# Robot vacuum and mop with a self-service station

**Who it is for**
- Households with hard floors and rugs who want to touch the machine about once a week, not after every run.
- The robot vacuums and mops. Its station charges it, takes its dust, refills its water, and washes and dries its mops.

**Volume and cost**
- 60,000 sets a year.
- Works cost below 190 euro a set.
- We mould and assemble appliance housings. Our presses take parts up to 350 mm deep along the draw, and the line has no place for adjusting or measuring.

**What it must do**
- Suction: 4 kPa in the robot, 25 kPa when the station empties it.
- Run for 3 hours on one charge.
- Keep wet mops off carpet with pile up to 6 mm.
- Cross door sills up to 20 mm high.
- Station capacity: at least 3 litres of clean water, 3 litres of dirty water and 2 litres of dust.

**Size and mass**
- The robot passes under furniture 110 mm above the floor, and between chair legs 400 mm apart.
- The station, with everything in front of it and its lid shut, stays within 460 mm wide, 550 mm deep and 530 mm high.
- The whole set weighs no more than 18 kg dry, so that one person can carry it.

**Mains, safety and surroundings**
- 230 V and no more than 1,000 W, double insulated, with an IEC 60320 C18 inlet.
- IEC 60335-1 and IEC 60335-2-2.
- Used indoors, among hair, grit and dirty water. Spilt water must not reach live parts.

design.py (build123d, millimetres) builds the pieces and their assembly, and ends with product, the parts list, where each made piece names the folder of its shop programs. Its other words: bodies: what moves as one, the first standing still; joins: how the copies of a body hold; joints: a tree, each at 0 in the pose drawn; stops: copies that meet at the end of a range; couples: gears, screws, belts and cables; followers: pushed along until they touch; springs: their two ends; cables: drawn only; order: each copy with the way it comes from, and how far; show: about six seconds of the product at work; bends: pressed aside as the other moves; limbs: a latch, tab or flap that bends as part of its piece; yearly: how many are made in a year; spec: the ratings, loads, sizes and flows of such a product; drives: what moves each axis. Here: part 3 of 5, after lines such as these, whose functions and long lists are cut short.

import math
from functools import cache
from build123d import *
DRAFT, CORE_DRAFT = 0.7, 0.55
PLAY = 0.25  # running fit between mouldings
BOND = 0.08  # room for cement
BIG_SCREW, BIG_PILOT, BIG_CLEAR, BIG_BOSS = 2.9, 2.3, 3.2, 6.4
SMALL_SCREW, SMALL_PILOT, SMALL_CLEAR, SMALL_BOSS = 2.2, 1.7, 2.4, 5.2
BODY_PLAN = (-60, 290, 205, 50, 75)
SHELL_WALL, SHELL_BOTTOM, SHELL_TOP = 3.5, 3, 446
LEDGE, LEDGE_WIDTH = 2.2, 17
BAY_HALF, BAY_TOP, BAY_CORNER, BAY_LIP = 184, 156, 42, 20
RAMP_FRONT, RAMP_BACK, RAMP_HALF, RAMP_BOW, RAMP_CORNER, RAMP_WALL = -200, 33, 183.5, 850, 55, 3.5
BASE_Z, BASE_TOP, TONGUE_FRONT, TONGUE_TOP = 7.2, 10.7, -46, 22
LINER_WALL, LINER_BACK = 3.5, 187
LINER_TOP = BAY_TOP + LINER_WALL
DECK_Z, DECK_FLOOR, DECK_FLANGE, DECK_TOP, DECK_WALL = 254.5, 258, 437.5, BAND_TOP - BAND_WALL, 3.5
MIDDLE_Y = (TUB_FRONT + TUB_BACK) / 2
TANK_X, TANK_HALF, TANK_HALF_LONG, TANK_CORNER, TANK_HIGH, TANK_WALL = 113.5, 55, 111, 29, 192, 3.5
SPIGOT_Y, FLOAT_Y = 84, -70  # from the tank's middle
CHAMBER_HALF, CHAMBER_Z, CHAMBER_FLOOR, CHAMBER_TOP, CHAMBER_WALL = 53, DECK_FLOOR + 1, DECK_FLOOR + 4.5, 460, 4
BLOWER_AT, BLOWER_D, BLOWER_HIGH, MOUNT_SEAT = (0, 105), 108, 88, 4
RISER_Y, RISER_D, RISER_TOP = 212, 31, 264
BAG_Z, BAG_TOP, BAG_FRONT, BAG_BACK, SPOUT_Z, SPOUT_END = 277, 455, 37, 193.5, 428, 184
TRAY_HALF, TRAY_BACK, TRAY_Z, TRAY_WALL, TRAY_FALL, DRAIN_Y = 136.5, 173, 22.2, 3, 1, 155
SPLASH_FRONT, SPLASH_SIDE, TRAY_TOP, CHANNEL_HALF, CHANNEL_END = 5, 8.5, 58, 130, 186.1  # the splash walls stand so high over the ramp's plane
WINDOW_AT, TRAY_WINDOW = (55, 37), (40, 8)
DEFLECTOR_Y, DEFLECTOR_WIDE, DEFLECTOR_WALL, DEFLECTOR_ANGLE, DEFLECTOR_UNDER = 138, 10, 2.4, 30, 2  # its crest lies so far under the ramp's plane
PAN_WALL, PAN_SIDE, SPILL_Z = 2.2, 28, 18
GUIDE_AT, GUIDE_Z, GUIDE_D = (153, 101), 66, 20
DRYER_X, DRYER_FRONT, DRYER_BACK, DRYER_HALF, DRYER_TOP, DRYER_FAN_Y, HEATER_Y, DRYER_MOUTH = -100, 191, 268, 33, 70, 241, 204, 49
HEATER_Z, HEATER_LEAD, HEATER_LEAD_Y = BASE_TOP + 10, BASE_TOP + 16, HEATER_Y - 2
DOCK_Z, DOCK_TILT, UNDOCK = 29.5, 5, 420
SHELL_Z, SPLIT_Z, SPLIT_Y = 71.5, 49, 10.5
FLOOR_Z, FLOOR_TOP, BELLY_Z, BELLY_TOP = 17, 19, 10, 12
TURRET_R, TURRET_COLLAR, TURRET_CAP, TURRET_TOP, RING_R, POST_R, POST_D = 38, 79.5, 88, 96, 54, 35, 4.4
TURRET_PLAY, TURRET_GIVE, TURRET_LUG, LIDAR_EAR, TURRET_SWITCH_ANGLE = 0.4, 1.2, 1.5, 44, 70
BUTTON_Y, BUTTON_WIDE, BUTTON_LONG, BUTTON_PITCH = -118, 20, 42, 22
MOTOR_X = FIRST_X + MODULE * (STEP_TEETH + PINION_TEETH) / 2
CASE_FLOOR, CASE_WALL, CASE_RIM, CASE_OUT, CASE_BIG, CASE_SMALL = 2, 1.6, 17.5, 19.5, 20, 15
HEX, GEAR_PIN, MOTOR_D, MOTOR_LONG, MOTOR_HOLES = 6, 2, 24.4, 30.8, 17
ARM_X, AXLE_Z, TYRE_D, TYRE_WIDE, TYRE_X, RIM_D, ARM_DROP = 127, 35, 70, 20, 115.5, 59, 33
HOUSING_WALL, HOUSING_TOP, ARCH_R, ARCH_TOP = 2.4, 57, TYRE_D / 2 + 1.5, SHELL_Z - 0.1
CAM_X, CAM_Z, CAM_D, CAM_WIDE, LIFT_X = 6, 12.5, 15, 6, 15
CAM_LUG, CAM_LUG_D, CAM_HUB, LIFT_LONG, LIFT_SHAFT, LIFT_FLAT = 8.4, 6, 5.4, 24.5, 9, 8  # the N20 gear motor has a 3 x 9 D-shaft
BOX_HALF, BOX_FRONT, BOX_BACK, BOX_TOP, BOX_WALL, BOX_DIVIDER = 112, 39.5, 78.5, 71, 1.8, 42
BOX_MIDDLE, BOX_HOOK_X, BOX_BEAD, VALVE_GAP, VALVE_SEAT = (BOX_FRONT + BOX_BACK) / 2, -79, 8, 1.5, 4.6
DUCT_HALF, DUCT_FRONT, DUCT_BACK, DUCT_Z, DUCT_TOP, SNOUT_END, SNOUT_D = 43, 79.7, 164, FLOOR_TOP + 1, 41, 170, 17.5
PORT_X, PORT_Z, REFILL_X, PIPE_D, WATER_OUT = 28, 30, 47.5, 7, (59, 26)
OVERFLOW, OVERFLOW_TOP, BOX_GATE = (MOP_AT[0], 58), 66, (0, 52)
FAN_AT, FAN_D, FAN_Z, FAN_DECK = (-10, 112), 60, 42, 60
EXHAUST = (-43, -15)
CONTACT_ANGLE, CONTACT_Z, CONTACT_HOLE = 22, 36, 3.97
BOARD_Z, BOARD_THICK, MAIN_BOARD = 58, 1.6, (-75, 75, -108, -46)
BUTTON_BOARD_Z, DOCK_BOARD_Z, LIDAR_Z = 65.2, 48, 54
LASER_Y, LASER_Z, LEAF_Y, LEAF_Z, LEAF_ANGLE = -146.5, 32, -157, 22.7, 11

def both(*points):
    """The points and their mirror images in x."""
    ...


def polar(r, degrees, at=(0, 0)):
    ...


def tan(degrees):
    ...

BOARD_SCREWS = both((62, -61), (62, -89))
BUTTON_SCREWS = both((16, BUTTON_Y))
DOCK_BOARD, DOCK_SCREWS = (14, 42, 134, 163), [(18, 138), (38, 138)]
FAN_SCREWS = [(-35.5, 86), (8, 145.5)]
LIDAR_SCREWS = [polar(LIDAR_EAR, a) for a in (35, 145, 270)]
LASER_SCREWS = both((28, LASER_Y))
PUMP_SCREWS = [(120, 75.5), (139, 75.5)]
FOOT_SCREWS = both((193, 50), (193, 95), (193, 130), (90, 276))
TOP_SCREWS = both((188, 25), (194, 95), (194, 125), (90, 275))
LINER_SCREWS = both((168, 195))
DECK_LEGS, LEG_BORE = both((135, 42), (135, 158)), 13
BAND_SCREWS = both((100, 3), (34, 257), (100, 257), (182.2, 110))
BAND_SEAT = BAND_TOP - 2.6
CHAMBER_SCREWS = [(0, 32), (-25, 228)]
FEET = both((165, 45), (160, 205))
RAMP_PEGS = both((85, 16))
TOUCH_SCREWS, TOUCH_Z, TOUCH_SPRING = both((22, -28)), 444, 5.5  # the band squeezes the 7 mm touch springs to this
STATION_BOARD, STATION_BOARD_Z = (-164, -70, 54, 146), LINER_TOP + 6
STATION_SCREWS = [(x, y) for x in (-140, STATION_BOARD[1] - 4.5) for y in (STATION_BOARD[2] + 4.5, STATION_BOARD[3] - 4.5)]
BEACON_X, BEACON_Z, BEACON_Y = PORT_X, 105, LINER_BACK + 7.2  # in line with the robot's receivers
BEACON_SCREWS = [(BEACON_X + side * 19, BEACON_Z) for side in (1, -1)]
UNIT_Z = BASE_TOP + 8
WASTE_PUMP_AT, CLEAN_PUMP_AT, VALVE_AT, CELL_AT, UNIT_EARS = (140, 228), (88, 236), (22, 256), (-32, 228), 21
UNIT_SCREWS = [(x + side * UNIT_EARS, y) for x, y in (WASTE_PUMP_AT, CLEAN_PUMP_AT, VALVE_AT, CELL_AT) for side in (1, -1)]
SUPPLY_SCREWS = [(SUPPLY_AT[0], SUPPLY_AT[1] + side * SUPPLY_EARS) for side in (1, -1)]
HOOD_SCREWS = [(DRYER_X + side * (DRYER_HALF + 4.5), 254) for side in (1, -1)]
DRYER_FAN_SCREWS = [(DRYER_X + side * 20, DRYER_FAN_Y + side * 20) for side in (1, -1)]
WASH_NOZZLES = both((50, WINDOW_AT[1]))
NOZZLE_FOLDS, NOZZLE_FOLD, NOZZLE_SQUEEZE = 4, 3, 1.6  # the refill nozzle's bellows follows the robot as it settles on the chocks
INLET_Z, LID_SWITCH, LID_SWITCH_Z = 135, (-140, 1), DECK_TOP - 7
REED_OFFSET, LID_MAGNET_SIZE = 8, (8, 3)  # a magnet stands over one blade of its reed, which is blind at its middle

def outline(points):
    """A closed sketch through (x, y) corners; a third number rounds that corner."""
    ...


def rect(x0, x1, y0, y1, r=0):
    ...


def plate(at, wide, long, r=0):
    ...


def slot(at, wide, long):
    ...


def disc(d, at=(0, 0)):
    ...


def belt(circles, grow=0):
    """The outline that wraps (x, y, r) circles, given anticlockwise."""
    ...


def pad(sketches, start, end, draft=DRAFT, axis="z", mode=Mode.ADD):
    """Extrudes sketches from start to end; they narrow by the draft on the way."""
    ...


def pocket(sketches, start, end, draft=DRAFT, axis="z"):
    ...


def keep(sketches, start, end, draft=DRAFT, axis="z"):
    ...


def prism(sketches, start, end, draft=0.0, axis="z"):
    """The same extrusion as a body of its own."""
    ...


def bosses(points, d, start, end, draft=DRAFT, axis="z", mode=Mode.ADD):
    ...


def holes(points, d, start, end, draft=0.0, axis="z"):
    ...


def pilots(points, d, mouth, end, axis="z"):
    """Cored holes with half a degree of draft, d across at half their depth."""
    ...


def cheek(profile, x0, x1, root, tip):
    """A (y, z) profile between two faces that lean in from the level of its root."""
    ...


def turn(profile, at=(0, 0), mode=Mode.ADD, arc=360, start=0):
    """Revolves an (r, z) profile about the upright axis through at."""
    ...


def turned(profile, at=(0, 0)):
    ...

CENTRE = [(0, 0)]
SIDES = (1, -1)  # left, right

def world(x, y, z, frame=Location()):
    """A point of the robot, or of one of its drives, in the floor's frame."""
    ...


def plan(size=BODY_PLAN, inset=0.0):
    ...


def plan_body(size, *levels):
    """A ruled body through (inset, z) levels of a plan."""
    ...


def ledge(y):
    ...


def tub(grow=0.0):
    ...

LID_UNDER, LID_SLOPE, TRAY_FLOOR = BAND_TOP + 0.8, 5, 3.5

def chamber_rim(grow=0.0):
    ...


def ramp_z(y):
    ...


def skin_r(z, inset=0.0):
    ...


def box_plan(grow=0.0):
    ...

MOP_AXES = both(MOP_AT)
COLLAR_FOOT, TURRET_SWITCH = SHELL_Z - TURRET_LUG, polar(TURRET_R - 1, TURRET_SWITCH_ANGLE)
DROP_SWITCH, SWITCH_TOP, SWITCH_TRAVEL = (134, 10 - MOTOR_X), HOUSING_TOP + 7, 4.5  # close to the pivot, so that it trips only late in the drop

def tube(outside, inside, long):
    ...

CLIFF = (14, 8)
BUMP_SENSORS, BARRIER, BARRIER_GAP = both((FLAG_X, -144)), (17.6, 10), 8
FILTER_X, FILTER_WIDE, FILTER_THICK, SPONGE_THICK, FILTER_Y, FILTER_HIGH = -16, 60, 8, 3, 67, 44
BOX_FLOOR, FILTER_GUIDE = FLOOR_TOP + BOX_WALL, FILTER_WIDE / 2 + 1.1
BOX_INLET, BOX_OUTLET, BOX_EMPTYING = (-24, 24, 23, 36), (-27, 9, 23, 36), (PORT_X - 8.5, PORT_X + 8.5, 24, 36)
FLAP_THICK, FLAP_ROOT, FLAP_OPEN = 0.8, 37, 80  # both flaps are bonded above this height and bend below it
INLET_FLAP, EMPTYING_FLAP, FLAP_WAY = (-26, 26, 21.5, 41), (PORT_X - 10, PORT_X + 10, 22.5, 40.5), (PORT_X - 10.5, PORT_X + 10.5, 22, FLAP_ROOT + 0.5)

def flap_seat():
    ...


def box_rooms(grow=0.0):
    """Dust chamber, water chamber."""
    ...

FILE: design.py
def make_dust_box():
    with BuildPart() as box:
        pad(box_plan(), BOX_TOP, FLOOR_TOP)
        pad(plate((BOX_HOOK_X, BOX_MIDDLE), 12, BOX_BACK - BOX_FRONT + 1.6), BOX_TOP, BOX_TOP - BOX_BEAD)  # beads for the lid's hooks
        pocket(box_rooms(), BOX_TOP, BOX_FLOOR)
        for s in SIDES:  # guides of the filter
            x = FILTER_X + s * FILTER_GUIDE
            front = FILTER_Y - FILTER_THICK / 2 - SPONGE_THICK
            pad([rect(x - 1.1, x + 1.1, front - 2.2, BOX_BACK - 1.3), rect(*sorted((x, x - s * 3.7)), front - 2.2, front), rect(*sorted((x, x - s * 3.7)), FILTER_Y + FILTER_THICK / 2, BOX_BACK - 1.3)], BOX_FLOOR, BOX_FLOOR + FILTER_HIGH, 0.5)
        pad(rect(FILTER_X + FILTER_GUIDE, BOX_DIVIDER, BOX_BACK - BOX_WALL - 1.3, BOX_BACK - 1.3), BOX_FLOOR, EMPTYING_FLAP[3] + 2)  # backs the flap's seat
        add(flap_seat(), mode=Mode.SUBTRACT)
        turn([(0, FLOOR_Z), (4.1, FLOOR_Z), (4.2, BOX_FLOOR), (3.7, OVERFLOW_TOP), (0, OVERFLOW_TOP)], OVERFLOW)  # vents the water chamber, and leads what is too much onto the left mop
        holes([OVERFLOW], 5.6, FLOOR_Z, OVERFLOW_TOP, CORE_DRAFT)
        bosses([BOX_GATE], 4.4, FLOOR_TOP, FLOOR_Z)  # stub of the sprue
        pocket(rect(*BOX_INLET, 2), BOX_FRONT - 1, BOX_FRONT + 4, 0, "y")
        pocket([rect(*BOX_OUTLET, 2), rect(*BOX_EMPTYING, 2)], BOX_BACK + 1, BOX_BACK - 4, 0, "y")
        holes([(REFILL_X, SPLIT_Z)], VALVE_SEAT, BOX_BACK + 1, BOX_BACK - 3, axis="y")
        holes([WATER_OUT], VALVE_SEAT, BOX_HALF + 1, BOX_HALF - 4, axis="x")
    return box.part


def box_lid(which):
    with BuildPart() as lid:
        pad(box_plan() & (rect(-120, BOX_DIVIDER - 0.1, 0, 100), rect(BOX_DIVIDER + 0.1, 120, 0, 100))[which], BOX_TOP, BOX_TOP + 2, 0)
        pad(box_rooms(-0.06)[which], BOX_TOP, BOX_TOP - 3)
        pocket(box_rooms(-1.3)[which], BOX_TOP - 3, BOX_TOP)
    return lid.part


def make_box_lid():
    grips, catch = [(BOX_HOOK_X + s * 13, BOX_MIDDLE) for s in SIDES], BOX_TOP - BOX_BEAD
    with BuildPart() as lid:
        add(box_lid(0))
        pad([plate(p, 21, 27, 6) for p in grips], BOX_TOP, BOX_TOP - 9)
        pocket([plate(p, 17.4, 23.4, 4.2) for p in grips], BOX_TOP + 2, BOX_TOP - 7.2)  # finger holds
        pad(plate((FILTER_X, FILTER_Y), 2 * FILTER_GUIDE + 1.4, 1.4), BOX_TOP, BOX_FLOOR + FILTER_HIGH)  # these walls shut the way over the filter, and hold it down
        pad([rect(FILTER_X + s * x - 0.7, FILTER_X + s * x + 0.7, *span) for s in SIDES for x, span in ((FILTER_GUIDE, (FILTER_Y - 0.7, BOX_BACK - BOX_WALL - 0.06)), (18, (FILTER_Y - 7, FILTER_Y)))], BOX_TOP, BOX_FLOOR + FILTER_HIGH)
        for wall, way in ((BOX_FRONT, -1), (BOX_BACK, 1)):  # hooks that let go at 45 degrees
            hook = outline([(wall + way * d, z) for d, z in ((1, BOX_TOP), (2.3, BOX_TOP), (2.15, catch - 2.6), (1.3, catch - 2.6), (0.1, catch - 1), (0.1, catch - 0.65), (0.9, catch + 0.15))])
            pad(rect(BOX_HOOK_X - 7.5, BOX_HOOK_X + 7.5, *sorted((wall - way, wall + way * 3.4))), BOX_TOP, BOX_TOP + 2, 0)
            pocket(rect(BOX_HOOK_X - 4.3, BOX_HOOK_X + 4.3, *sorted((wall, wall + way))), BOX_TOP, BOX_TOP + 2, 0)
            cheek(hook, BOX_HOOK_X - 4, BOX_HOOK_X + 4, BOX_TOP, catch - 2.6)
    return lid.part


def make_water_lid():
    return box_lid(1)


def flat(sketch, thick):
    with BuildPart() as piece:
        pad(sketch, 0, thick, 0)
    return piece.part


def make_filter_sponge():
    return flat(plate((0, 0), FILTER_WIDE, FILTER_HIGH, 1), SPONGE_THICK)


def make_duct_gasket():
    return flat(rect(-DUCT_HALF + 8, DUCT_HALF, FLOOR_TOP, DUCT_TOP, 1) - rect(*BOX_OUTLET, 2) - rect(*FLAP_WAY, 1), 2.5)


def make_emptying_flap():
    return flat(rect(*EMPTYING_FLAP, 1), FLAP_THICK)


def make_inlet_flap():
    return flat(rect(*INLET_FLAP, 1), FLAP_THICK)


def make_fan_seat():
    return tube(44, 28, FAN_Z - DUCT_TOP + 0.2)


def make_battery_pad():
    return flat(plate((0, 0), 110, 24, 2), 2)


def make_silencer():
    return flat(plate((0, 0), EXHAUST[1] - EXHAUST[0] - 3.2, FAN_DECK - DUCT_TOP, 1), 12)


DUCT_DIVIDER = PORT_X - 14


def duct_plan():
    return outline([(-DUCT_HALF, DUCT_FRONT), (DUCT_HALF, DUCT_FRONT), (DUCT_HALF, SNOUT_END), (DUCT_DIVIDER - 1, SNOUT_END), (DUCT_DIVIDER - 1, DUCT_BACK, 0.5), (-DUCT_HALF, DUCT_BACK, 3)])


def duct_rooms(wall):
    """The fan's intake, the room behind it, and the emptying channel."""
    left, front = wall - DUCT_HALF, DUCT_FRONT + wall
    return [rect(left, DUCT_DIVIDER + 1 - wall, front, 141 - wall, 1), rect(left, DUCT_DIVIDER + 1 - wall, 139 + wall, DUCT_BACK - wall, 1), rect(DUCT_DIVIDER - 1 + wall, DUCT_HALF - wall, front, SNOUT_END - wall)]


def make_floor_gasket():
    return flat(duct_plan() - duct_rooms(2.5), DUCT_Z - FLOOR_TOP + 0.5)


def make_air_duct():
    roof, inside = DUCT_TOP - 2, DUCT_FRONT + 2
    with BuildPart() as duct:
        pad(duct_plan(), DUCT_Z, DUCT_TOP)
        pad(rect(DUCT_DIVIDER - 0.7, DUCT_HALF - 0.3, SNOUT_END - 2.2, SNOUT_END - 0.26), DUCT_TOP, DUCT_TOP + 5)
        pocket(duct_rooms(2), DUCT_Z, roof)
        pocket([rect(*BOX_OUTLET, 2), rect(*FLAP_WAY, 1)], DUCT_FRONT - 1, inside + 1, 0, "y")
        holes([(PORT_X, PORT_Z)], SNOUT_D, SNOUT_END - 3, SNOUT_END + 1, axis="y")
        pad([rect(x - 0.85, x + 0.85, 143, DUCT_BACK - 0.5) for x in (EXHAUST[0] + 1.2, EXHAUST[1] - 0.9)], DUCT_TOP, FAN_DECK, 0.5)
        bosses(DOCK_SCREWS, SMALL_BOSS, DUCT_TOP, DOCK_BOARD_Z)
        pilots(DOCK_SCREWS, SMALL_PILOT, DOCK_BOARD_Z, DUCT_TOP)
        for y in (90, 128):  # clips of the refill pipe
            pad(rect(DUCT_HALF - 1.5, REFILL_X + 5, y - 1, y + 1), roof, SPLIT_Z + 1)
        holes([(REFILL_X, SPLIT_Z)], PIPE_D + BOND, 80, 140, axis="y")
        holes([FAN_AT], 28, roof, DUCT_TOP)
        holes(FAN_SCREWS, BIG_CLEAR, roof, DUCT_TOP)
    return duct.part

def make_fan_holder():
    with BuildPart() as holder:
        pad([disc(FAN_D + 2, FAN_AT), rect(*EXHAUST, FAN_AT[1], DUCT_BACK, 2)] + [belt([(*FAN_AT, 14), (*p, 5.2)]) for p in FAN_SCREWS], FAN_DECK, FAN_DECK + 2, 0)
        bosses(FAN_SCREWS, 10.2, FAN_DECK, DUCT_TOP)
        holes(FAN_SCREWS, 6.8, FAN_DECK + 2, DUCT_TOP + 1.6, DRAFT)
        holes(FAN_SCREWS, BIG_CLEAR, DUCT_TOP, DUCT_TOP + 2)
        holes([FAN_AT], 34.3, FAN_DECK, FAN_DECK + 2)
    return holder.part


REFILL_PIPE = 89


def make_refill_pipe():
    return tube(PIPE_D, PIPE_D - 3, REFILL_PIPE)


def bare_board(size, screws, d, thick=BOARD_THICK):
    with BuildPart() as board:
        pad(rect(*size, 2), 0, thick, 0)
        holes(screws, d, 0, thick)
    return board.part


BUTTON_BOARD = (-20, 20, BUTTON_Y - 17, BUTTON_Y + 17)
TOUCH_BOARD = (-58, 58, -45, -16)
BEACON_BOARD = (BEACON_X - 23, BEACON_X + 23, BEACON_Z - 6, BEACON_Z + 16)


def make_main_board():
    return bare_board(MAIN_BOARD, BOARD_SCREWS, SMALL_CLEAR)


def make_button_board():
    return bare_board(BUTTON_BOARD, BUTTON_SCREWS, SMALL_CLEAR)


def make_dock_board():
    return bare_board(DOCK_BOARD, DOCK_SCREWS, SMALL_CLEAR)


def make_station_board():
    return bare_board(STATION_BOARD, STATION_SCREWS, BIG_CLEAR)


def make_touch_board():
    return bare_board(TOUCH_BOARD, TOUCH_SCREWS, SMALL_CLEAR)


def make_beacon_board():
    return bare_board(BEACON_BOARD, BEACON_SCREWS, SMALL_CLEAR)


# ---------------------------------------------------------------- station: inside

TANKS = [(s * TANK_X, MIDDLE_Y) for s in SIDES]
TANK_Z = DECK_FLOOR + 2
SPIGOTS = [(x, y + SPIGOT_Y) for x, y in TANKS]
LEVEL_SENSORS = both((TANK_X - REED_OFFSET, MIDDLE_Y + FLOAT_Y))
RISER_AT = (PORT_X, RISER_Y)
GUIDES = both(GUIDE_AT)
BASIN = (-17, 47, DRAIN_Y - 12, 219)  # the sump; it runs on behind the bay's wall
WASTE_HOSE, SUMP_FLOAT, DRAIN_HOSE, TUB_DRAIN = (-7, 199), (14, 204), (37, 209), (76, 226)
SUMP_FLOAT_HIGH = 24  # it trips 8 over the sump's floor
TAILS, TAIL_D, TAIL_SEAT, TAIL_LONG = SPIGOTS + [TUB_DRAIN], 8, 8, 16
LINER_GATE = (0, 28)


def make_base():
    x0, x1, y0, y1 = BASIN
    pan_half, pan_back = TRAY_HALF + 0.2 + PAN_WALL, LINER_BACK - 0.4
    tongue = rect(-180, 180, TONGUE_FRONT, RAMP_BACK, 16)
    with BuildPart() as rim:
        add(plan_body(BODY_PLAN, (SHELL_WALL + 0.5, BASE_TOP), (SHELL_WALL + 0.8, 32)))
        add(plan_body(BODY_PLAN, (SHELL_WALL + 3.4, BASE_TOP), (SHELL_WALL + 3.1, 32)), mode=Mode.SUBTRACT)
        keep(rect(-210, 210, 204, 300), BASE_TOP, 32)
    with BuildPart() as step:  # carries the ramp
        pad(tongue, BASE_Z, TONGUE_TOP)
        pocket(rect(-177, 177, TONGUE_FRONT + 3, RAMP_BACK - 3, 13), TONGUE_TOP, BASE_TOP)
        pad([rect(x - 1.3, x + 1.3, TONGUE_FRONT + 1, RAMP_BACK - 1) for x in (-140, -100, -70, -35, 0, 35, 70, 100, 140)], BASE_TOP, TONGUE_TOP)
        keep(outline([(TONGUE_FRONT - 1, 0), (40, 0), (40, TONGUE_TOP), (-4, TONGUE_TOP), (TONGUE_FRONT - 1, TONGUE_TOP - 6)]), -190, 190, 0, "x")
    with BuildPart() as base:
        pad(plan(inset=SHELL_WALL + 0.5) & rect(-210, 210, BAY_LIP + 3, 300), BASE_Z, BASE_TOP, 0)
        add([rim.part, step.part])
        pad(tongue, BASE_Z, SHELL_BOTTOM)
        pocket(rect(-177.4, 177.4, TONGUE_FRONT + 2.6, RAMP_BACK - 2.6, 13.4), SHELL_BOTTOM, BASE_Z)
        pad([rect(x - 1.1, x + 1.1, RAMP_BACK - 1, 255) for x in (-120, -60, 0, 60, 120)] + [rect(-170, 170, y - 1.1, y + 1.1) for y in (80, 130, 180, 230)], BASE_Z, SHELL_BOTTOM)
        bosses(FEET, 18, BASE_Z, SHELL_BOTTOM)
        holes(FEET, 12.4, BASE_TOP, SHELL_BOTTOM + 3, DRAFT)
        for x, y in FOOT_SCREWS:
            bosses([(x, y)], 6, BASE_Z, SHELL_BOTTOM + ledge(y) + 0.03)
        # a pan lies under the whole tray; if it fills, it spills forward under the ramp, away from the mains
        pad([rect(*sorted((s * (TRAY_HALF + 0.2), s * pan_half)), RAMP_BACK - 1, pan_back) for s in SIDES], BASE_TOP, PAN_SIDE)
        pad([rect(-pan_half + 1, pan_half - 1, pan_back - PAN_WALL, pan_back - 0.05), rect(x0, x1, pan_back - 1, y1, 0.5)], BASE_TOP, TRAY_Z)
        pad([rect(x - 1.1, x + 1.1, *span) for x, _ in both((60, 0), (100, 0)) for span in ((RAMP_BACK - 1, RAMP_BACK + 14), (TRAY_BACK - 14, TRAY_BACK + 2))], BASE_TOP, TRAY_Z)  # carry the tray
        pocket(rect(-190, 190, 0, RAMP_BACK + 0.2), TONGUE_TOP, PAN_SIDE, 0)
        pocket(rect(6, 29, RAMP_BACK - 4, RAMP_BACK + 1), TONGUE_TOP, SPILL_Z)
        pad(rect(x0 - 1, x1 + 1, y0 - 1, y1 + 1, 6), BASE_Z, SHELL_BOTTOM + 0.7)
        pocket(rect(x0 + PAN_WALL, x1 - PAN_WALL, y0 + PAN_WALL, y1 - PAN_WALL, 1), TRAY_Z, BASE_Z)
        bosses([SUMP_FLOAT], 4.1, BASE_Z, BASE_Z + 8.5, CORE_DRAFT)
        bosses([WASTE_HOSE, DRAIN_HOSE], 12, BASE_Z, TRAY_Z)  # slit sockets that hold the hoses 2 off the floor
        holes([WASTE_HOSE, DRAIN_HOSE], 7.1, TRAY_Z, BASE_Z + 2, CORE_DRAFT)
        pocket([rect(x - 1.8, x + 1.8, y - 7, y + 2) for x, y in (WASTE_HOSE, DRAIN_HOSE)], TRAY_Z, BASE_Z)
        pad(plate((DRYER_X, HEATER_Y), 60, 19), BASE_TOP, HEATER_Z + 3)  # keeps the heater off the floor
        pad(plate((DRYER_X - DRYER_HALF + 1.8, HEATER_LEAD_Y), 3.6, 4), BASE_TOP, HEATER_LEAD - 2.2)  # shuts the hood's notch under the lead
        pocket(plate((DRYER_X, HEATER_Y), 56 + PLAY, 15 + PLAY), HEATER_Z, HEATER_Z + 3, 0)
        pocket(plate((DRYER_X, HEATER_Y), 54, 13), HEATER_Z, BASE_TOP)
        bosses(RAMP_PEGS, 11, BASE_TOP, TONGUE_TOP)
        holes(RAMP_PEGS, 7 + PLAY, TONGUE_TOP, BASE_TOP, CORE_DRAFT)
        for at in GUIDES:
            turn([(0, BASE_TOP), (6.4, BASE_TOP), (5.7, GUIDE_Z), (3.5, GUIDE_Z), (3.4, GUIDE_Z + 10.3), (0, GUIDE_Z + 10.3)], at)
        holes(GUIDES, 8, BASE_Z, GUIDE_Z - 2.5, DRAFT)
        pilots(GUIDES, BIG_PILOT, GUIDE_Z + 10.3, GUIDE_Z - 0.5)
        bosses(UNIT_SCREWS, BIG_BOSS, BASE_TOP, UNIT_Z)
        pilots(UNIT_SCREWS, BIG_PILOT, UNIT_Z, BASE_TOP - 0.5)
        bosses(FOOT_SCREWS[6:], BIG_BOSS, BASE_TOP, 21)
        pad([plate((x, y + 2.4), BIG_BOSS - 0.4, 4.8) for x, y in FOOT_SCREWS[6:]], BASE_TOP, 21)
        bosses(LINER_SCREWS + HOOD_SCREWS, BIG_BOSS, BASE_Z, SHELL_BOTTOM + 0.5)
        pilots(FOOT_SCREWS[6:], BIG_PILOT, SHELL_BOTTOM + LEDGE, 21)
        pilots(LINER_SCREWS + HOOD_SCREWS, BIG_PILOT, BASE_TOP, SHELL_BOTTOM + 0.5)
        holes(FOOT_SCREWS[:6], BIG_CLEAR, 0, BASE_TOP)
    return base.part


def back_wall(z, out=0.0):
    """The y of the bay's back wall."""
    return LINER_BACK + out - (z - BASE_TOP) * tan(DRAFT)


def liner_body(wall, front):
    half, top = BAY_HALF + wall, BAY_TOP + wall
    foot = half + (top - BASE_TOP) * tan(DRAFT)
    with BuildPart() as body:
        pad(outline([(-foot, BASE_TOP), (foot, BASE_TOP), (half, top, BAY_CORNER + wall), (-half, top, BAY_CORNER + wall)]), 0, 200, 0, "y")
        keep(outline([(front, BASE_TOP), (back_wall(BASE_TOP, wall), BASE_TOP), (back_wall(top, wall), top, 3 + wall), (front + (top - BASE_TOP) * tan(CORE_DRAFT), top)]), -200, 200, 0, "x")
    return body.part


BOX_REAR = BOX_BACK - (BOX_TOP - SPLIT_Z) * tan(DRAFT)
POGO_TIP = world(*polar(skin_r(CONTACT_Z - 4) + 1.4 + 1.5, 90 - CONTACT_ANGLE), CONTACT_Z)  # centre of the plunger's ball
REFILL_TIP, PORT_TIP = world(REFILL_X, BOX_REAR + VALVE_GAP + REFILL_PIPE, SPLIT_Z), world(PORT_X, SNOUT_END, PORT_Z)
POGOS, REFILL, PORT = both(POGO_TIP[::2]), tuple(REFILL_TIP[::2]), tuple(PORT_TIP[::2])
BEACON_EYES = [(BEACON_X + s * 7, BEACON_Z) for s in SIDES]
PORT_D, PORT_SEAT, PORT_FRONT = 26, LINER_BACK + 4, LINER_BACK - 10


def docking_holes():
    """The passages through the bay's back wall."""
    with BuildPart() as passages:
        for points, d in ((POGOS + WASH_NOZZLES + [REFILL], 6 + BOND), ([PORT], PORT_D + 2 * BOND), (BEACON_EYES, 5)):
            bosses(points, d, LINER_BACK - 2, PORT_SEAT + 5, 0, "y")
        pad(plate((DRYER_X, DRYER_MOUTH), 50, 10, 3), PORT_SEAT + 1, LINER_BACK - 2, DRAFT, "y")
    return passages.part


def make_bay_liner():
    with BuildPart() as liner:
        add(liner_body(LINER_WALL, BAY_LIP + 0.2))
        bosses(BEACON_SCREWS, SMALL_BOSS, LINER_BACK, BEACON_Y, DRAFT, "y")
        pilots(BEACON_SCREWS, SMALL_PILOT, BEACON_Y, BEACON_Y - 6, "y")
        bosses(POGOS, 10, LINER_BACK, PORT_SEAT + 4, DRAFT, "y")
        pad([disc(PORT_D + 5, PORT), plate((DRYER_X, DRYER_MOUTH), 55, 15, 5)], LINER_BACK, PORT_SEAT, DRAFT, "y")
        bosses(FOOT_SCREWS[:6], BIG_BOSS + 0.4, BASE_TOP, 22)
        pad([rect(*sorted((x, math.copysign(BAY_HALF + 3, x))), y - 1, y + 1) for x, y in FOOT_SCREWS[:6]], BASE_TOP, 22)
        pad([belt([(x, y, 4.4), (x, y - 7, 4.4)]) for x, y in LINER_SCREWS], BASE_TOP, BASE_TOP + 3, 0)
        add(liner_body(0, 0), mode=Mode.SUBTRACT)
        add(docking_holes(), mode=Mode.SUBTRACT)
        pocket(rect(BASIN[0] - 0.6, BASIN[1] + 0.6, 180, 200), BASE_TOP, TRAY_Z + 0.3)
        turn([(BLOWER_D / 2 + 3, LINER_TOP), (BLOWER_D / 2 + 5.2, LINER_TOP), (BLOWER_D / 2 + 5, LINER_TOP + 7), (BLOWER_D / 2 + 3.2, LINER_TOP + 7)], BLOWER_AT)
        pad([rect(-140, 140, 26.9, 29.1)] + [rect(*sorted((s * 67, s * 140)), 168.9, 171.1) for s in SIDES], LINER_TOP, LINER_TOP + 8)
        bosses(DECK_LEGS, LEG_BORE - PLAY, LINER_TOP, LINER_TOP + 9)  # the deck's legs stand over them
        bosses([LINER_GATE], 5.6, LINER_TOP, LINER_TOP + 9)  # stub of the sprue
        holes(DECK_LEGS, LEG_BORE - 4.2, LINER_TOP + 9, LINER_TOP, DRAFT)
        bosses(STATION_SCREWS + SUPPLY_SCREWS, BIG_BOSS, LINER_TOP, STATION_BOARD_Z)
        pilots(STATION_SCREWS + SUPPLY_SCREWS, BIG_PILOT, STATION_BOARD_Z, LINER_TOP - 2.5)
        pilots(FOOT_SCREWS[:6], BIG_PILOT, BASE_TOP, 22)
        holes(LINER_SCREWS, BIG_CLEAR, BASE_TOP, BASE_TOP + 3)
    return liner.part


def grille(d, wide=5, pitch=8):
    """Slots that keep a finger from the blower."""
    lengths = {x: math.sqrt(d * d / 4 - x * x) - 1.5 for x in ((k - 3.5) * pitch for k in range(8))}
    return [Pos(*BLOWER_AT) * slot((x, s * (1.5 + long / 2)), wide, long) for x, long in lengths.items() for s in SIDES]


def make_deck():
    flange = DECK_FLANGE + DECK_WALL
    with BuildPart() as room:
        pad(tub(-DECK_WALL + 0.5), flange, DECK_FLOOR)
        pad(tub(-DECK_WALL + 0.8), DECK_TOP, flange, 0.9)
    with BuildPart() as deck:
        pad(plan(inset=SHELL_WALL + 0.6), DECK_FLANGE, flange, 0)
        pad(tub(0.5), DECK_FLANGE, DECK_Z)
        pad(tub(0.3), flange, DECK_TOP)
        add(room.part, mode=Mode.SUBTRACT)
        bosses(DECK_LEGS, LEG_BORE + 5.4, DECK_Z, LINER_TOP, CORE_DRAFT)
        pad([rect(*sorted((s * 72, s * 168)), y - 1.2, y + 1.2) for s in SIDES for y in (85, 110, 135, 185)] + [rect(x - 1.2, x + 1.2, 75, 195) for x, _ in both((85, 0), (160, 0))], DECK_Z, DECK_Z - 15)  # carry the tanks
        holes(DECK_LEGS, LEG_BORE, LINER_TOP, DECK_Z, CORE_DRAFT)  # cored from below, so that the tub's floor is whole
        turn([(BLOWER_D / 2 + 3, DECK_Z), (BLOWER_D / 2 + 5.2, DECK_Z), (BLOWER_D / 2 + 5, DECK_Z - 7), (BLOWER_D / 2 + 3.2, DECK_Z - 7)], BLOWER_AT)
        pocket(grille(62), DECK_Z, DECK_FLOOR, 0)
        holes([RISER_AT], RISER_D + 0.3, DECK_Z, DECK_FLOOR)
        holes(TANKS, 14, DECK_FLOOR, DECK_FLOOR - 0.6)  # clear of the tanks' gate marks
        for at in SPIGOTS:
            turn([(0, DECK_Z), (4, DECK_Z), (4, DECK_FLOOR), (3.85, DECK_FLOOR + 11), (0, DECK_FLOOR + 11)], at)
        bosses(TAILS, TAIL_D + 4.6, DECK_Z, DECK_Z - TAIL_SEAT)
        pilots(TAILS, TAIL_D + 2 * BOND, DECK_Z - TAIL_SEAT, DECK_Z)
        pilots(TAILS, 5, DECK_Z, DECK_FLOOR + 11)  # two spigots, and the drain that leads spilt water to the sump
        pad([plate(p, 27, 11) for p in LEVEL_SENSORS], DECK_Z, DECK_Z - 3, 0)
        pocket([plate(p, 24 + PLAY, 8 + PLAY) for p in LEVEL_SENSORS], DECK_Z, DECK_Z - 3, 0)
        bosses(CHAMBER_SCREWS, BIG_BOSS, CHAMBER_Z, DECK_Z - 6)
        pilots(CHAMBER_SCREWS, BIG_PILOT, CHAMBER_Z, DECK_Z - 4)  # blind, so that spilt water stays in the tub
        bosses(TOP_SCREWS, BIG_BOSS, DECK_FLANGE, DECK_FLANGE - 6)
        for x, y in TOP_SCREWS:
            bosses([(x, y)], BIG_BOSS, flange, SHELL_TOP - ledge(y) - 0.03)
        pilots(TOP_SCREWS, BIG_PILOT, SHELL_TOP, DECK_FLANGE - 6)
        bosses(BAND_SCREWS, BIG_BOSS + 0.4, flange, BAND_SEAT - 2)
        pilots(BAND_SCREWS, BIG_PILOT, BAND_SEAT - 2, BAND_SEAT - 11)
        bosses(TOUCH_SCREWS, SMALL_BOSS, flange, TOUCH_Z)
        pilots(TOUCH_SCREWS, SMALL_PILOT, TOUCH_Z, DECK_FLANGE)
        pad(plate(LID_SWITCH, 27.6, 11.6), flange, LID_SWITCH_Z + 3)
        pocket(plate(LID_SWITCH, 22, 6), LID_SWITCH_Z, flange)
        pocket(plate(LID_SWITCH, 24 + PLAY, 8 + PLAY), LID_SWITCH_Z, LID_SWITCH_Z + 3, 0)
        pocket(slot((-75, -12), 22, 9), DECK_FLANGE, flange, 0)  # cable way
    return deck.part


SPOUT_SEAT, SPOUT_PLUG, SPOUT_TOP = CHAMBER_FLOOR + 34, 10, SPOUT_Z + PORT_D / 2 + 1.5
SPOUT_R = (RISER_D + 0.3 - BOND) / 2 - (SPOUT_SEAT - CHAMBER_Z) * tan(DRAFT)
SPOUT_HEAD = SPOUT_R - (SPOUT_TOP - SPOUT_SEAT) * tan(CORE_DRAFT)


def spout_bore():
    foot = SPOUT_SEAT - SPOUT_PLUG
    return turned([(0, foot), (SPOUT_R - 1.9, foot), (SPOUT_HEAD - 2, SPOUT_TOP - 2, 1), (0, SPOUT_TOP - 2)], RISER_AT)


def mouth_bore():
    return prism(disc(PORT_D - 3.6, (PORT_X, SPOUT_Z)), SPOUT_END, RISER_Y - 2, DRAFT, "y")


def make_bag_spout():
    """Carries the dirt up behind the bag and lets it in at the top, so that none falls back."""
    r, foot = SPOUT_R, SPOUT_SEAT - SPOUT_PLUG
    with BuildPart() as spout:
        turn([(0, foot), (r - 0.4, foot), (r, foot + 0.4), (r, SPOUT_SEAT), (r + 1.8, SPOUT_SEAT), (r + 1.8, SPOUT_SEAT + 1.6), (r, SPOUT_SEAT + 2), (SPOUT_HEAD, SPOUT_TOP, 3), (2.6, SPOUT_TOP + 1), (0, SPOUT_TOP + 1)], RISER_AT)
        bosses([(PORT_X, SPOUT_Z)], PORT_D, SPOUT_END, RISER_Y + 2, 0, "y")
        add([spout_bore(), mouth_bore()], mode=Mode.SUBTRACT)
    return spout.part


def make_bag_chamber():
    floor = CHAMBER_FLOOR
    with BuildPart() as chamber:
        pad(chamber_rim(), CHAMBER_TOP, CHAMBER_Z)
        pocket(chamber_rim(-CHAMBER_WALL), CHAMBER_TOP, floor)
        bosses([RISER_AT], RISER_D + 4.6, floor, SPOUT_SEAT)
        holes([RISER_AT], RISER_D + 0.3, CHAMBER_Z, SPOUT_SEAT, DRAFT)
        turn([(40, floor), (42, floor), (41.8, floor + 12), (40.15, floor + 12)], BLOWER_AT)
        pad([plate((0, y), 70, 2.2) for y in (45, 165)], floor, BAG_Z)  # carry the bag
        pocket(grille(62), CHAMBER_Z, floor, 0)
        holes(CHAMBER_SCREWS, BIG_CLEAR, CHAMBER_Z, floor)
    return chamber.part


def make_chamber_gasket():
    """Seals round the riser and the blower's intake, against leaks of air and spilt water."""
    return flat(chamber_rim(-3) - [disc(70, BLOWER_AT), disc(RISER_D - 1.2, RISER_AT), *(disc(7, p) for p in CHAMBER_SCREWS)], CHAMBER_Z - DECK_FLOOR + 0.5)


BAG_SEAL, BAG_SKIRT, BAG_RIB_PITCH = 1.6, 455, 15


def make_cover_gasket():
    return flat(chamber_rim() - chamber_rim(-CHAMBER_WALL), BAG_SEAL)


def make_bag_cover():
    """Its skirt sheds spilt water into the tub; its ribs take the suction, and prop the chamber's walls."""
    seat, reach = CHAMBER_TOP + BAG_SEAL, CHAMBER_HALF - CHAMBER_WALL - 0.4
    with BuildPart() as cover:
        pad(chamber_rim(2), seat, LID_UNDER - 0.4, 0)
        pad(chamber_rim(2), seat, BAG_SKIRT)
        pocket(chamber_rim(0.5), BAG_SKIRT, seat)
        pad([rect(-reach, reach, MIDDLE_Y + k * BAG_RIB_PITCH - 0.9, MIDDLE_Y + k * BAG_RIB_PITCH + 0.9) for k in range(-6, 7)], seat, BAG_TOP + 0.4)
    return cover.part


def tank_plan(grow=0.0):
    return plate((0, 0), 2 * (TANK_HALF + grow), 2 * (TANK_HALF_LONG + grow), TANK_CORNER + grow)


TANK_BEAD, TANK_BEAD_HIGH, TANK_LID = 1.6, 4, 2.4
FILLER, FILLER_Y, FILLER_NECK = (84, 58, 24), -72, 6
STANDPIPE_D, STANDPIPE_Z, STANDPIPE = 16, 11, 175


def make_tank():
    with BuildPart() as tank:
        pad(tank_plan(), TANK_HIGH, 0)
        pad(tank_plan(TANK_BEAD), TANK_HIGH, TANK_HIGH - TANK_BEAD_HIGH)  # flange for the lid's weld
        pocket(tank_plan(-TANK_WALL), TANK_HIGH, TANK_WALL)
        pad([plate((x, y), 2, 24) for x in (-32, 32) for y in (-55, 55)], 0, DECK_FLOOR - TANK_Z)  # feet
        bosses(CENTRE, 9, 0, DECK_FLOOR - TANK_Z)  # pad for the sprue
        bosses([(0, SPIGOT_Y)], 20.4, TANK_WALL, 9)
        holes([(0, SPIGOT_Y)], 16 + BOND, 0, 9)
        bosses([(0, FLOAT_Y)], 4.1, TANK_WALL, 12, CORE_DRAFT)
    return tank.part


def filler(grow=0.0):
    return plate((0, FILLER_Y), FILLER[0] + 2 * grow, FILLER[1] + 2 * grow, FILLER[2] + grow)


def make_tank_lid():
    with BuildPart() as lid:
        pad(tank_plan(TANK_BEAD), 0, TANK_LID, 0)
        pad(tank_plan(-TANK_WALL - PLAY), 0, -6)
        pocket(tank_plan(-TANK_WALL - 2), -6, 0)
        pad(plate((0, 0), 64, 72, 16), 0, -18)
        pocket(plate((0, 0), 59.6, 67.6, 13.8), TANK_LID, -15.8)  # room for the fingers
        pad(filler(1.8), 0, TANK_LID - FILLER_NECK)
        pocket(filler(), TANK_LID, TANK_LID - FILLER_NECK)
        pocket([plate((s * 38, 0), 2.35, 9.95) for s in SIDES], TANK_LID, 1.2, 0)  # locate the handle
        holes([(0, 55)], 1.5, 0, TANK_LID)  # breather
    return lid.part


def make_tank_cap():
    """A soft bung, 0.3 a side larger than the filler, with a tab to peel it out."""
    with BuildPart() as cap:
        pad([filler(3), plate((0, FILLER_Y + FILLER[1] / 2 + 4), 26, 22, 8)], 0, 2, 0)
        pad(filler(0.3), 0, -FILLER_NECK, 2)
        pocket(filler(-1.9), 2, 2 - FILLER_NECK, 2)
    return cap.part


def make_standpipe():
    """Lets the waste water out above the tank's highest level, so that it cannot run back."""
    return tube(STANDPIPE_D, STANDPIPE_D - 2, STANDPIPE)


def make_tank_handle():
    with BuildPart() as handle:
        pad(plate((0, 0), 92, 18, 6), 0, 6.4)
        pocket(plate((0, 0), 86.8, 12.8, 3.4), 0, 3.8)
        pad([plate((s * 38, 0), 2.4, 14.6) for s in SIDES], 3.8, 0)
        pad([plate((s * 38, 0), 2.2, 9.8) for s in SIDES], 0, -1.1)
    return handle.part


def make_blower_mount():
    r = BLOWER_D / 2
    with BuildPart() as mount:
        turn([(36, 0), (r + 3, 0), (r + 3, 11), (r - 1.05, 11), (r - 1.15, MOUNT_SEAT), (36, MOUNT_SEAT)])
    return mount.part


def housing_plan(grow):
    r = BLOWER_D / 2 + 7 + grow
    return outline([(-r, BLOWER_AT[1] - r, r - 0.5), (r, BLOWER_AT[1] - r, r - 0.5), (r, BODY_PLAN[1] + 20), (-r, BODY_PLAN[1] + 20)])


HOUSING_END, MUFFLER_Y = BODY_PLAN[1] - 7, 236


def make_blower_housing():
    floor, lean = LINER_TOP + DECK_WALL, (DECK_Z - LINER_TOP) * tan(DRAFT)
    with BuildPart() as housing:
        pad(housing_plan(lean + DECK_WALL), DECK_Z, LINER_TOP)
        pocket(housing_plan(lean), DECK_Z, floor)
        keep(rect(-90, 90, 0, HOUSING_END), LINER_TOP, DECK_Z)
        pad([rect(*sorted((s * 56, s * 64)), y - 1.1, y + 1.1) for s in SIDES for y in (MUFFLER_Y - 1.1, MUFFLER_Y + 13.1)], floor, floor + 50, CORE_DRAFT)  # guides of the muffler
        holes([BLOWER_AT], BLOWER_D + 11.8, LINER_TOP, floor, DRAFT)
        holes([RISER_AT], RISER_D + 0.3, floor, LINER_TOP, DRAFT)
        pocket(plate((-64, BLOWER_AT[1] + 15), 12, 9), DECK_Z, DECK_Z - 45)  # cable way
    return housing.part


def make_muffler():
    return flat(plate((0, 0), BLOWER_D + 15, DECK_Z - LINER_TOP - DECK_WALL, 2), 12)


DUCT_LOW = PORT[1] - PORT_D / 2 - 1.5
DUCT_FOOT = RISER_D / 2 - (RISER_TOP - DUCT_LOW) * tan(CORE_DRAFT)


def duct_bore():
    return turned([(0, DUCT_LOW + 2), (DUCT_FOOT - 2, DUCT_LOW + 2, 1), (RISER_D / 2 - 2, RISER_TOP), (0, RISER_TOP)], RISER_AT)


def branch_bore():
    return prism(disc(PORT_D - 3.6, PORT), PORT_FRONT, RISER_Y - 2, DRAFT, "y")


def make_dust_duct():
    r = PORT_D / 2
    with BuildPart() as duct:
        turn([(0, DUCT_LOW - 1), (2.6, DUCT_LOW - 1), (DUCT_FOOT, DUCT_LOW, 3), (RISER_D / 2, RISER_TOP), (0, RISER_TOP)], RISER_AT)
        bosses([PORT], PORT_D, PORT_FRONT, RISER_Y + 2, 0, "y")
        add(upright_face(PORT_SEAT + 2) * Pos(*PORT) * turned([(r - 1, -0.1), (r + 2.5, 0.2), (r + 2.5, 1.8), (r - 1, 2.08)]))
        add([duct_bore(), branch_bore()], mode=Mode.SUBTRACT)
    return duct.part


def make_port_cuff():
    r, seat, long = PORT_D / 2, 8, PORT_FRONT + 8 - PORT_TIP[1] + 0.5
    with BuildPart() as cuff:
        turn([(r - 0.35, 0), (r + 1.7, 0), (r + 1.5, seat + 0.7), (r - 0.8, long + 1.2), (r - 2.2, long + 1.2), (r - 0.45, seat)])
        split(bisect_by=Plane.XY.offset(long).rotated((DOCK_TILT, 0, 0)), keep=Keep.BOTTOM)  # square to the robot
    return cuff.part


def make_dryer_hood():
    size = (DRYER_X - DRYER_HALF, DRYER_X + DRYER_HALF, DRYER_FRONT, DRYER_BACK)
    with BuildPart() as cowl:
        pad(rect(*size, 4), BASE_TOP, DRYER_TOP)
        pad(belt([(*p, 4.4) for p in HOOD_SCREWS]), BASE_TOP, BASE_TOP + 3, 0)
        pocket(rect(size[0] + 2.2, size[1] - 2.2, size[2] + 2.2, size[3] - 2.2, 1.8), BASE_TOP, DRYER_TOP - 2.2)
        pad(plate((DRYER_X, HEATER_Y + 5.7), 2 * DRYER_HALF - 2, 2.4), DRYER_TOP - 2, HEATER_Z + 3.2)  # frames the heater, so that no air passes it by
        pocket(plate((DRYER_X, HEATER_Y + 5.7), 57.4, 6), HEATER_Z, HEATER_Z + 45.15)
        bosses(DRYER_FAN_SCREWS, BIG_BOSS, DRYER_TOP - 2, DRYER_TOP - 8)
        pilots(DRYER_FAN_SCREWS, BIG_PILOT, DRYER_TOP, DRYER_TOP - 8)
        holes([(DRYER_X, DRYER_FAN_Y)], 44, DRYER_TOP - 3, DRYER_TOP)
        pocket(plate((size[0] + 1, HEATER_LEAD_Y), 6, 4.8), BASE_TOP, HEATER_LEAD + 2.2)  # the notch comes down over the heater's lead
        holes(HOOD_SCREWS, BIG_CLEAR, BASE_TOP, BASE_TOP + 3)
        pocket(plate((DRYER_X, DRYER_MOUTH), 50, 10, 3), DRYER_FRONT - 1, DRYER_FRONT + 4, 0, "y")
    return cowl.part


TRAY_PARTING, TRAY_GATE = 31, (0, 100)


def tray_floor(high):
    """All below a shallow cone that falls to the drain."""
    return turned([(0, 0), (220, 0), (220, TRAY_Z + high + 208 * tan(TRAY_FALL)), (12, TRAY_Z + high), (0, TRAY_Z + high)], (0, DRAIN_Y))


def tray_plan(inset=0.0):
    x, front, back = TRAY_HALF - inset, RAMP_BACK + 0.5 + inset, TRAY_BACK - inset
    return outline([(-x, front, 30 - inset), (x, front, 30 - inset), (x, back, 6 - inset), (-x, back, 6 - inset)])


def air_channel():
    """The dryer's air runs along behind the tray, to a window under each mop; the wash nozzles reach through them."""
    with BuildPart() as channel:
        pad(rect(2.4 - CHANNEL_HALF, CHANNEL_HALF - 2.4, TRAY_Z + 2.4, TRAY_TOP - 2.4, 1), CHANNEL_END, TRAY_BACK - 0.2, DRAFT, "y")
        pad([plate(p, *TRAY_WINDOW, 3) for p in both(WINDOW_AT)], TRAY_BACK, TRAY_BACK - TRAY_WALL - 1, DRAFT, "y")
    return channel.part


def deflectors(inset=0.0):
    """A slope in front of each wash nozzle turns its jet up into the cloth."""
    top, half = ramp_z(DEFLECTOR_Y) - DEFLECTOR_UNDER - inset, DEFLECTOR_WIDE / 2 - inset
    crest, front, high = DEFLECTOR_Y - inset * tan(DEFLECTOR_ANGLE / 2), DEFLECTOR_Y - 2 * DEFLECTOR_WALL + inset, top - TRAY_Z
    slope = outline([(front - high * tan(DRAFT), TRAY_Z), (crest + high / tan(DEFLECTOR_ANGLE), TRAY_Z), (crest, top), (front, top)])
    with BuildPart() as wedges:
        for x, _ in WASH_NOZZLES:
            cheek(slope, x - half, x + half, TRAY_Z, top)
    return wedges.part


def make_wash_tray():
    front, turn_y = RAMP_BACK + 0.5 + TRAY_WALL, 100
    rim = [(0, 0), (200, 0), (200, TRAY_TOP), (TRAY_BACK - 25, TRAY_TOP), (turn_y, ramp_z(turn_y) + SPLASH_SIDE), (0, ramp_z(0) + SPLASH_SIDE)]
    with BuildPart() as ribs:
        pad([Pos(*world(*at, 0)[:2]) * Rot(0, 0, 30 + 120 * k) * rect(15, 58, -1.1, 1.1) for at in MOP_AXES for k in range(3)], TRAY_Z + TRAY_WALL, 50)
        keep(outline([(0, 0), (200, 0), (200, ramp_z(200)), (0, ramp_z(0))]), -200, 200, 0, "x")
    with BuildPart() as basin:
        pad(tray_plan(TRAY_WALL - 0.4), TRAY_TOP, TRAY_Z)
        add(tray_floor(TRAY_WALL), mode=Mode.SUBTRACT)
    with BuildPart() as hollow:
        pad(tray_plan(TRAY_WALL), TRAY_Z, TRAY_PARTING)
        add(tray_floor(0), mode=Mode.INTERSECT)
    with BuildPart() as tray:
        for end in (TRAY_Z, TRAY_TOP):
            pad([tray_plan(), rect(-CHANNEL_HALF, CHANNEL_HALF, TRAY_BACK - 2, CHANNEL_END)], TRAY_PARTING, end)
        add(basin.part, mode=Mode.SUBTRACT)
        keep(outline(rim), -200, 200, 0, "x")
        pocket(outline([(0, ramp_z(0) + SPLASH_FRONT), (front, ramp_z(front) + SPLASH_FRONT), (front + 22, ramp_z(front + 22) + SPLASH_FRONT), (front + 32, TRAY_TOP), (0, TRAY_TOP)]), -200, 200, 0, "x")  # the lifted mops pass over it
        add([ribs.part, deflectors()])
        add([hollow.part, deflectors(DEFLECTOR_WALL), air_channel()], mode=Mode.SUBTRACT)
        bosses([TRAY_GATE], 6, TRAY_Z + 2, TRAY_Z)  # stub of the sprue
        holes([(0, DRAIN_Y)], 20, TRAY_Z, TRAY_Z + TRAY_WALL)
        holes([(0, DRAIN_Y)], 24 + PLAY, TRAY_Z + TRAY_WALL - 1.2, TRAY_Z + TRAY_WALL + 1)  # the strainer lies flush
        holes(both((22, TRAY_BACK + 5)), 5, TRAY_Z, TRAY_Z + 3)  # what spills through the windows runs to the pan
    return tray.part


def make_strainer():
    with BuildPart() as strainer:
        turn([(0, 1.2), (12, 1.2), (12, 0), (9.85, 0), (9.8, -1.4), (9.5, -1.8), (8.4, -1.8), (8.3, 0), (0, 0)])
        pocket([slot((x, 0), 1.6, 2 * math.sqrt(60 - x * x) - 1) for x in (-4.8, -1.6, 1.6, 4.8)], 0, 1.2, 0)
    return strainer.part


def make_guide_roller():
    r = GUIDE_D / 2
    half = [(3.5 + PLAY / 2, 5), (5.4, 5), (5.5, 1), (r - 2.1, 1), (r - 2, 5), (r - 0.3, 5, 0.6)]
    with BuildPart() as roller:
        turn(half + [(r, 0)] + [(p[0], -p[1], *p[2:]) for p in half[::-1]])
    return roller.part




def tapping_screw(d, long):
    head, high = 1.9 * d, 0.83 * d
    return turned([(0, -long), (0.1 * d, -long), (d / 2, 0.8 * d - long), (d / 2, 0), (head / 2, 0), (head / 2, 0.58 * high), (0.33 * head, high), (0, high)])


def pan_screw(d, long):
    head = {2: 2, 2.5: 2.5, 3: 2.8}[d]
    return turned([(0, -long), (0.38 * d, -long), (d / 2, 0.12 * d - long), (d / 2, 0), (head, 0), (head, 0.36 * d), (0.58 * head, 0.8 * d), (0, 0.8 * d)])


def dowel(d, long):
    return turned([(0, 0), (d / 2 - 0.2, 0), (d / 2, 0.2), (d / 2, long - 0.2), (d / 2 - 0.2, long), (0, long)])


def can_motor(d, long, pilot, screw, apart, encoder=0, shaft=GEAR_PIN):
    """A brushed motor: its face on z = 0, its shaft toward +z."""
    with BuildPart() as motor:
        turn([(0, 1.7), (pilot / 2, 1.7), (pilot / 2, 0), (d / 2, 0, 0.8), (d / 2, 2 - long), (d / 2 - 0.4, 2 - long), (d / 2 - 0.4, -long), (0, -long)])
        if encoder:
            bosses(CENTRE, d - 3, -long, -long - encoder, 0)
        holes(CENTRE, shaft + 0.06, 2, -24)
        holes([(0, s * apart / 2) for s in SIDES], screw, 0, -4)
    return motor.part


def motor_shaft(long, d=GEAR_PIN):
    r = (d - 0.025) / 2  # room for retaining compound in the pinion
    return turned([(0, -23.95), (r, -23.95), (r, long - 0.2), (r - 0.2, long), (0, long)])


def lift_motor():
    face = LIFT_X - CAM_X
    with BuildPart() as motor:
        pad(plate((0, 0), 10, 12), face, face + 9, 0)
        pad(disc(12) & plate((0, 0), 10, 14), face + 9, face + LIFT_LONG, 0)
        holes(CENTRE, 3.06, face, face + 6)
    return motor.part


def lift_shaft():
    face = LIFT_X - CAM_X
    with BuildPart() as shaft:
        bosses(CENTRE, 3, face - LIFT_SHAFT, face + 5.95, 0)
        pocket(rect(1, 2, -2, 2), face - LIFT_SHAFT, face - LIFT_SHAFT + LIFT_FLAT, 0)
    return shaft.part


def suction_fan():
    snout = (EXHAUST[0] + 2.6, EXHAUST[1] - 2.4)
    with BuildPart() as fan:
        bosses([FAN_AT], FAN_D, FAN_Z, FAN_DECK, 0)
        pad(rect(*snout, FAN_AT[1], FAN_AT[1] + 37), FAN_Z, FAN_DECK, 0)
        bosses([FAN_AT], 34, FAN_DECK, FAN_DECK + 8, 0)
        holes([FAN_AT], FAN_D - 3, FAN_Z + 1.5, FAN_DECK - 1.5)
        pocket(rect(snout[0] + 1.5, snout[1] - 1.5, FAN_AT[1], FAN_AT[1] + 37), FAN_Z + 1.5, FAN_DECK - 1.5, 0)
        holes([FAN_AT], 27, FAN_Z, FAN_Z + 2)
        holes([FAN_AT], 3.06, FAN_DECK - 2, FAN_DECK + 6)
    return fan.part

def impeller():
    with BuildPart() as wheel:
        bosses(CENTRE, 48, FAN_DECK - 1.7, FAN_DECK - 3, 0)
        bosses(CENTRE, 3, FAN_DECK - 2, FAN_DECK + 5.95, 0)
        pad([Rot(0, 0, 40 * k) * Pos(11, 0) * Rot(0, 0, 45) * rect(0, 14, -0.4, 0.4) for k in range(9)], FAN_DECK - 3, FAN_Z + 2.5, 0)
    return wheel.part


def lidar_base():
    with BuildPart() as base:
        bosses(CENTRE, 62, LIDAR_Z, SHELL_Z - 1.5, 0)
        pad(belt([(0, 0, 20), (-44, 0, 12)]), LIDAR_Z, SHELL_Z - 3, 0)
        pad([belt([(0, 0, 6), (*p, 4)]) for p in LIDAR_SCREWS], LIDAR_Z + 9, LIDAR_Z + 11, 0)
        pad(belt([(*polar(28, TURRET_SWITCH_ANGLE), 5), (*TURRET_SWITCH, 3.2)]), LIDAR_Z + 8, COLLAR_FOOT - TURRET_GIVE, 0)  # bump switch
        holes([TURRET_SWITCH], 2.06, LIDAR_Z + 9, COLLAR_FOOT)
        holes(LIDAR_SCREWS, SMALL_CLEAR, LIDAR_Z, SHELL_Z)
        holes(CENTRE, 30.1, LIDAR_Z + 8, SHELL_Z)
    return base.part


def lidar_head():
    with BuildPart() as head:
        turn([(0, LIDAR_Z + 8.05), (15, LIDAR_Z + 8.05), (15, SHELL_Z - 1), (30.5, SHELL_Z - 1), (30.5, TURRET_CAP + 2, 2), (0, TURRET_CAP + 2)])
        holes([(s * 9, TURRET_CAP - 4.2) for s in SIDES], 6, -31, -26, axis="y")
    return head.part


def block(wide, long, high, r=0.0):
    return flat(plate((0, 0), wide, long, r), high)


def cliff_sensor():
    with BuildPart() as sensor:
        pad(plate((0, 0), *CLIFF, 0.6), BELLY_TOP - 1, FLOOR_TOP + 3, 0)
        pad(plate((0, 0), CLIFF[0] + 2, CLIFF[1] + 2, 1), FLOOR_TOP + 3, FLOOR_TOP + 6, 0)
        holes(both((3.2, 0)), 4, BELLY_TOP - 1, BELLY_TOP + 1)
    return sensor.part


def light_barrier():
    with BuildPart() as sensor:
        pad(plate((0, 0), *BARRIER), 0, 8, 0)
        pocket(rect(-BARRIER_GAP / 2, BARRIER_GAP / 2, -5, 0.5), 0, 8, 0)
    return sensor.part


def drop_switch():
    roof = AXLE_Z + CASE_BIG
    with BuildPart() as switch:
        pad(plate((0, 0), 6, 13), roof - 2.5, SWITCH_TOP, 0)
        pad(plate((0, 0), 8, 15), HOUSING_TOP, HOUSING_TOP + 1.2, 0)
        pad([outline([(s * 6.4, roof - 2.3), (s * 7.1, roof - 0.05), (s * 6.4, roof - 0.05)]) for s in SIDES], -2, 2, 0, "x")  # its sprung barbs
        holes(CENTRE, 2.06, roof - 2.5, SWITCH_TOP - 2)
    return switch.part


def drop_plunger():
    lean = math.asin((CASE_BIG - CASE_SMALL) / MOTOR_X)
    flank = CASE_SMALL - (ARM_X + CASE_RIM - DROP_SWITCH[0]) * tan(DRAFT)
    tip = AXLE_Z + (flank + 1 + (DROP_SWITCH[1] + MOTOR_X) * math.sin(lean)) / math.cos(lean) - 1
    return turned([(0, tip), (1, tip, 0.95), (1, SWITCH_TOP - 3), (0, SWITCH_TOP - 3)])


def laser_sensor():
    with BuildPart() as sensor:
        pad(plate((0, LASER_Y), 128, 11, 3), LASER_Z, LASER_Z + 3, 0)
        pad([plate((x, LASER_Y), wide, 11, 3) for x, wide in ((-56, 16), (0, 28), (56, 16))], LASER_Z + 3, LASER_Z + 20, 0)
        holes([(x, LASER_Z + 11) for x in (-56, 0, 56)], 8, LASER_Y - 6, LASER_Y - 4, axis="y")
        holes(LASER_SCREWS, SMALL_CLEAR, LASER_Z, LASER_Z + 3)
    return sensor.part


BOX_END = BOX_HALF - (BOX_TOP - WATER_OUT[1]) * tan(DRAFT)


def dosing_pump():
    with BuildPart() as pump:
        pad(rect(115, 131, 49, 71, 3), FLOOR_TOP, FLOOR_TOP + 22, 0)
        bosses([(60, FLOOR_TOP + 9)], 15.5, 131, 146, 0, "x")
        bosses([WATER_OUT], 7, BOX_END + VALVE_GAP, 115, 0, "x")
        pad([belt([(x, 64, 3.2), (x, y, 3.2)]) for x, y in PUMP_SCREWS], FLOOR_TOP + 6, FLOOR_TOP + 8, 0)
        holes(PUMP_SCREWS, SMALL_CLEAR, FLOOR_TOP + 6, FLOOR_TOP + 8)
    return pump.part


def box_valve(inward):
    lip = VALVE_GAP + 0.4
    bore = [(1.4, lip), (1.4, -1), (0.5, -4)] if inward else [(0.5, lip), (1.4, -1), (1.4, -4)]
    return turned([(2.2, -4), (2.5, -3.6), (2.5, 0), (3.2, 0), (3.2, lip), *bore])


def nozzle(reach, tip, folds=0):
    """A barb for 3 mm bore, with its collar on z = 0 and its tip reach in front; the tip may be a bellows."""
    outside = [(tip / 2 - 1.3 * (k % 2), reach - k * NOZZLE_FOLD / 2) for k in range(2 * folds, 0, -1)]
    inside = [(r - 0.8, z) for r, z in outside[:0:-1]]
    return turned([(1.1, -14), (1.5, -14), (2, -11.5), (1.7, -11.5), (1.7, -6), (3, -6), (3, 0), (4.5, 0), (4.5, 1.5), (3, 1.5), *outside, (tip / 2, reach), (1.1, reach), *inside])


def hose_tail():
    r = TAIL_D / 2
    return turned([(2, -TAIL_LONG), (2.5, -TAIL_LONG), (3, 3 - TAIL_LONG), (2.6, 3 - TAIL_LONG), (2.6, -2), (r + 1.5, -2), (r + 1.5, 0), (r, 0), (r, TAIL_SEAT - 0.5), (2, TAIL_SEAT - 0.5)])


def level_float(high):
    return turned([(2.08, 0), (11, 0), (11, high, 2), (0, high), (0, 10), (2.08, 10)])


def spring_contact():
    tip = back_wall(POGO_TIP[2]) - POGO_TIP[1]
    with BuildPart() as pin:
        turn([(0, -10), (3, -10), (3, 0), (4.2, 0), (4.2, 1.2), (3, 1.2), (3, 12), (1.5, 12), (1.5, tip + 1.5, 1.45), (0, tip + 1.5)])
    return pin.part


def footed(body):
    """A unit on a foot with two screw holes."""
    with BuildPart() as unit:
        pad(slot((0, 0), 2 * UNIT_EARS + 8, 8), 0, 2.5, 0)
        add(body)
        holes(both((UNIT_EARS, 0)), BIG_CLEAR, 0, 2.5)
    return unit.part


def water_pump(d, long):
    with BuildPart() as pump:
        bosses([(0, d / 2 + 1)], d - 3, -long / 2, 6, 0, "y")
        pad(plate((0, d / 2), d, d, 5), -4, long / 2, 0, "y")
    return footed(pump.part)
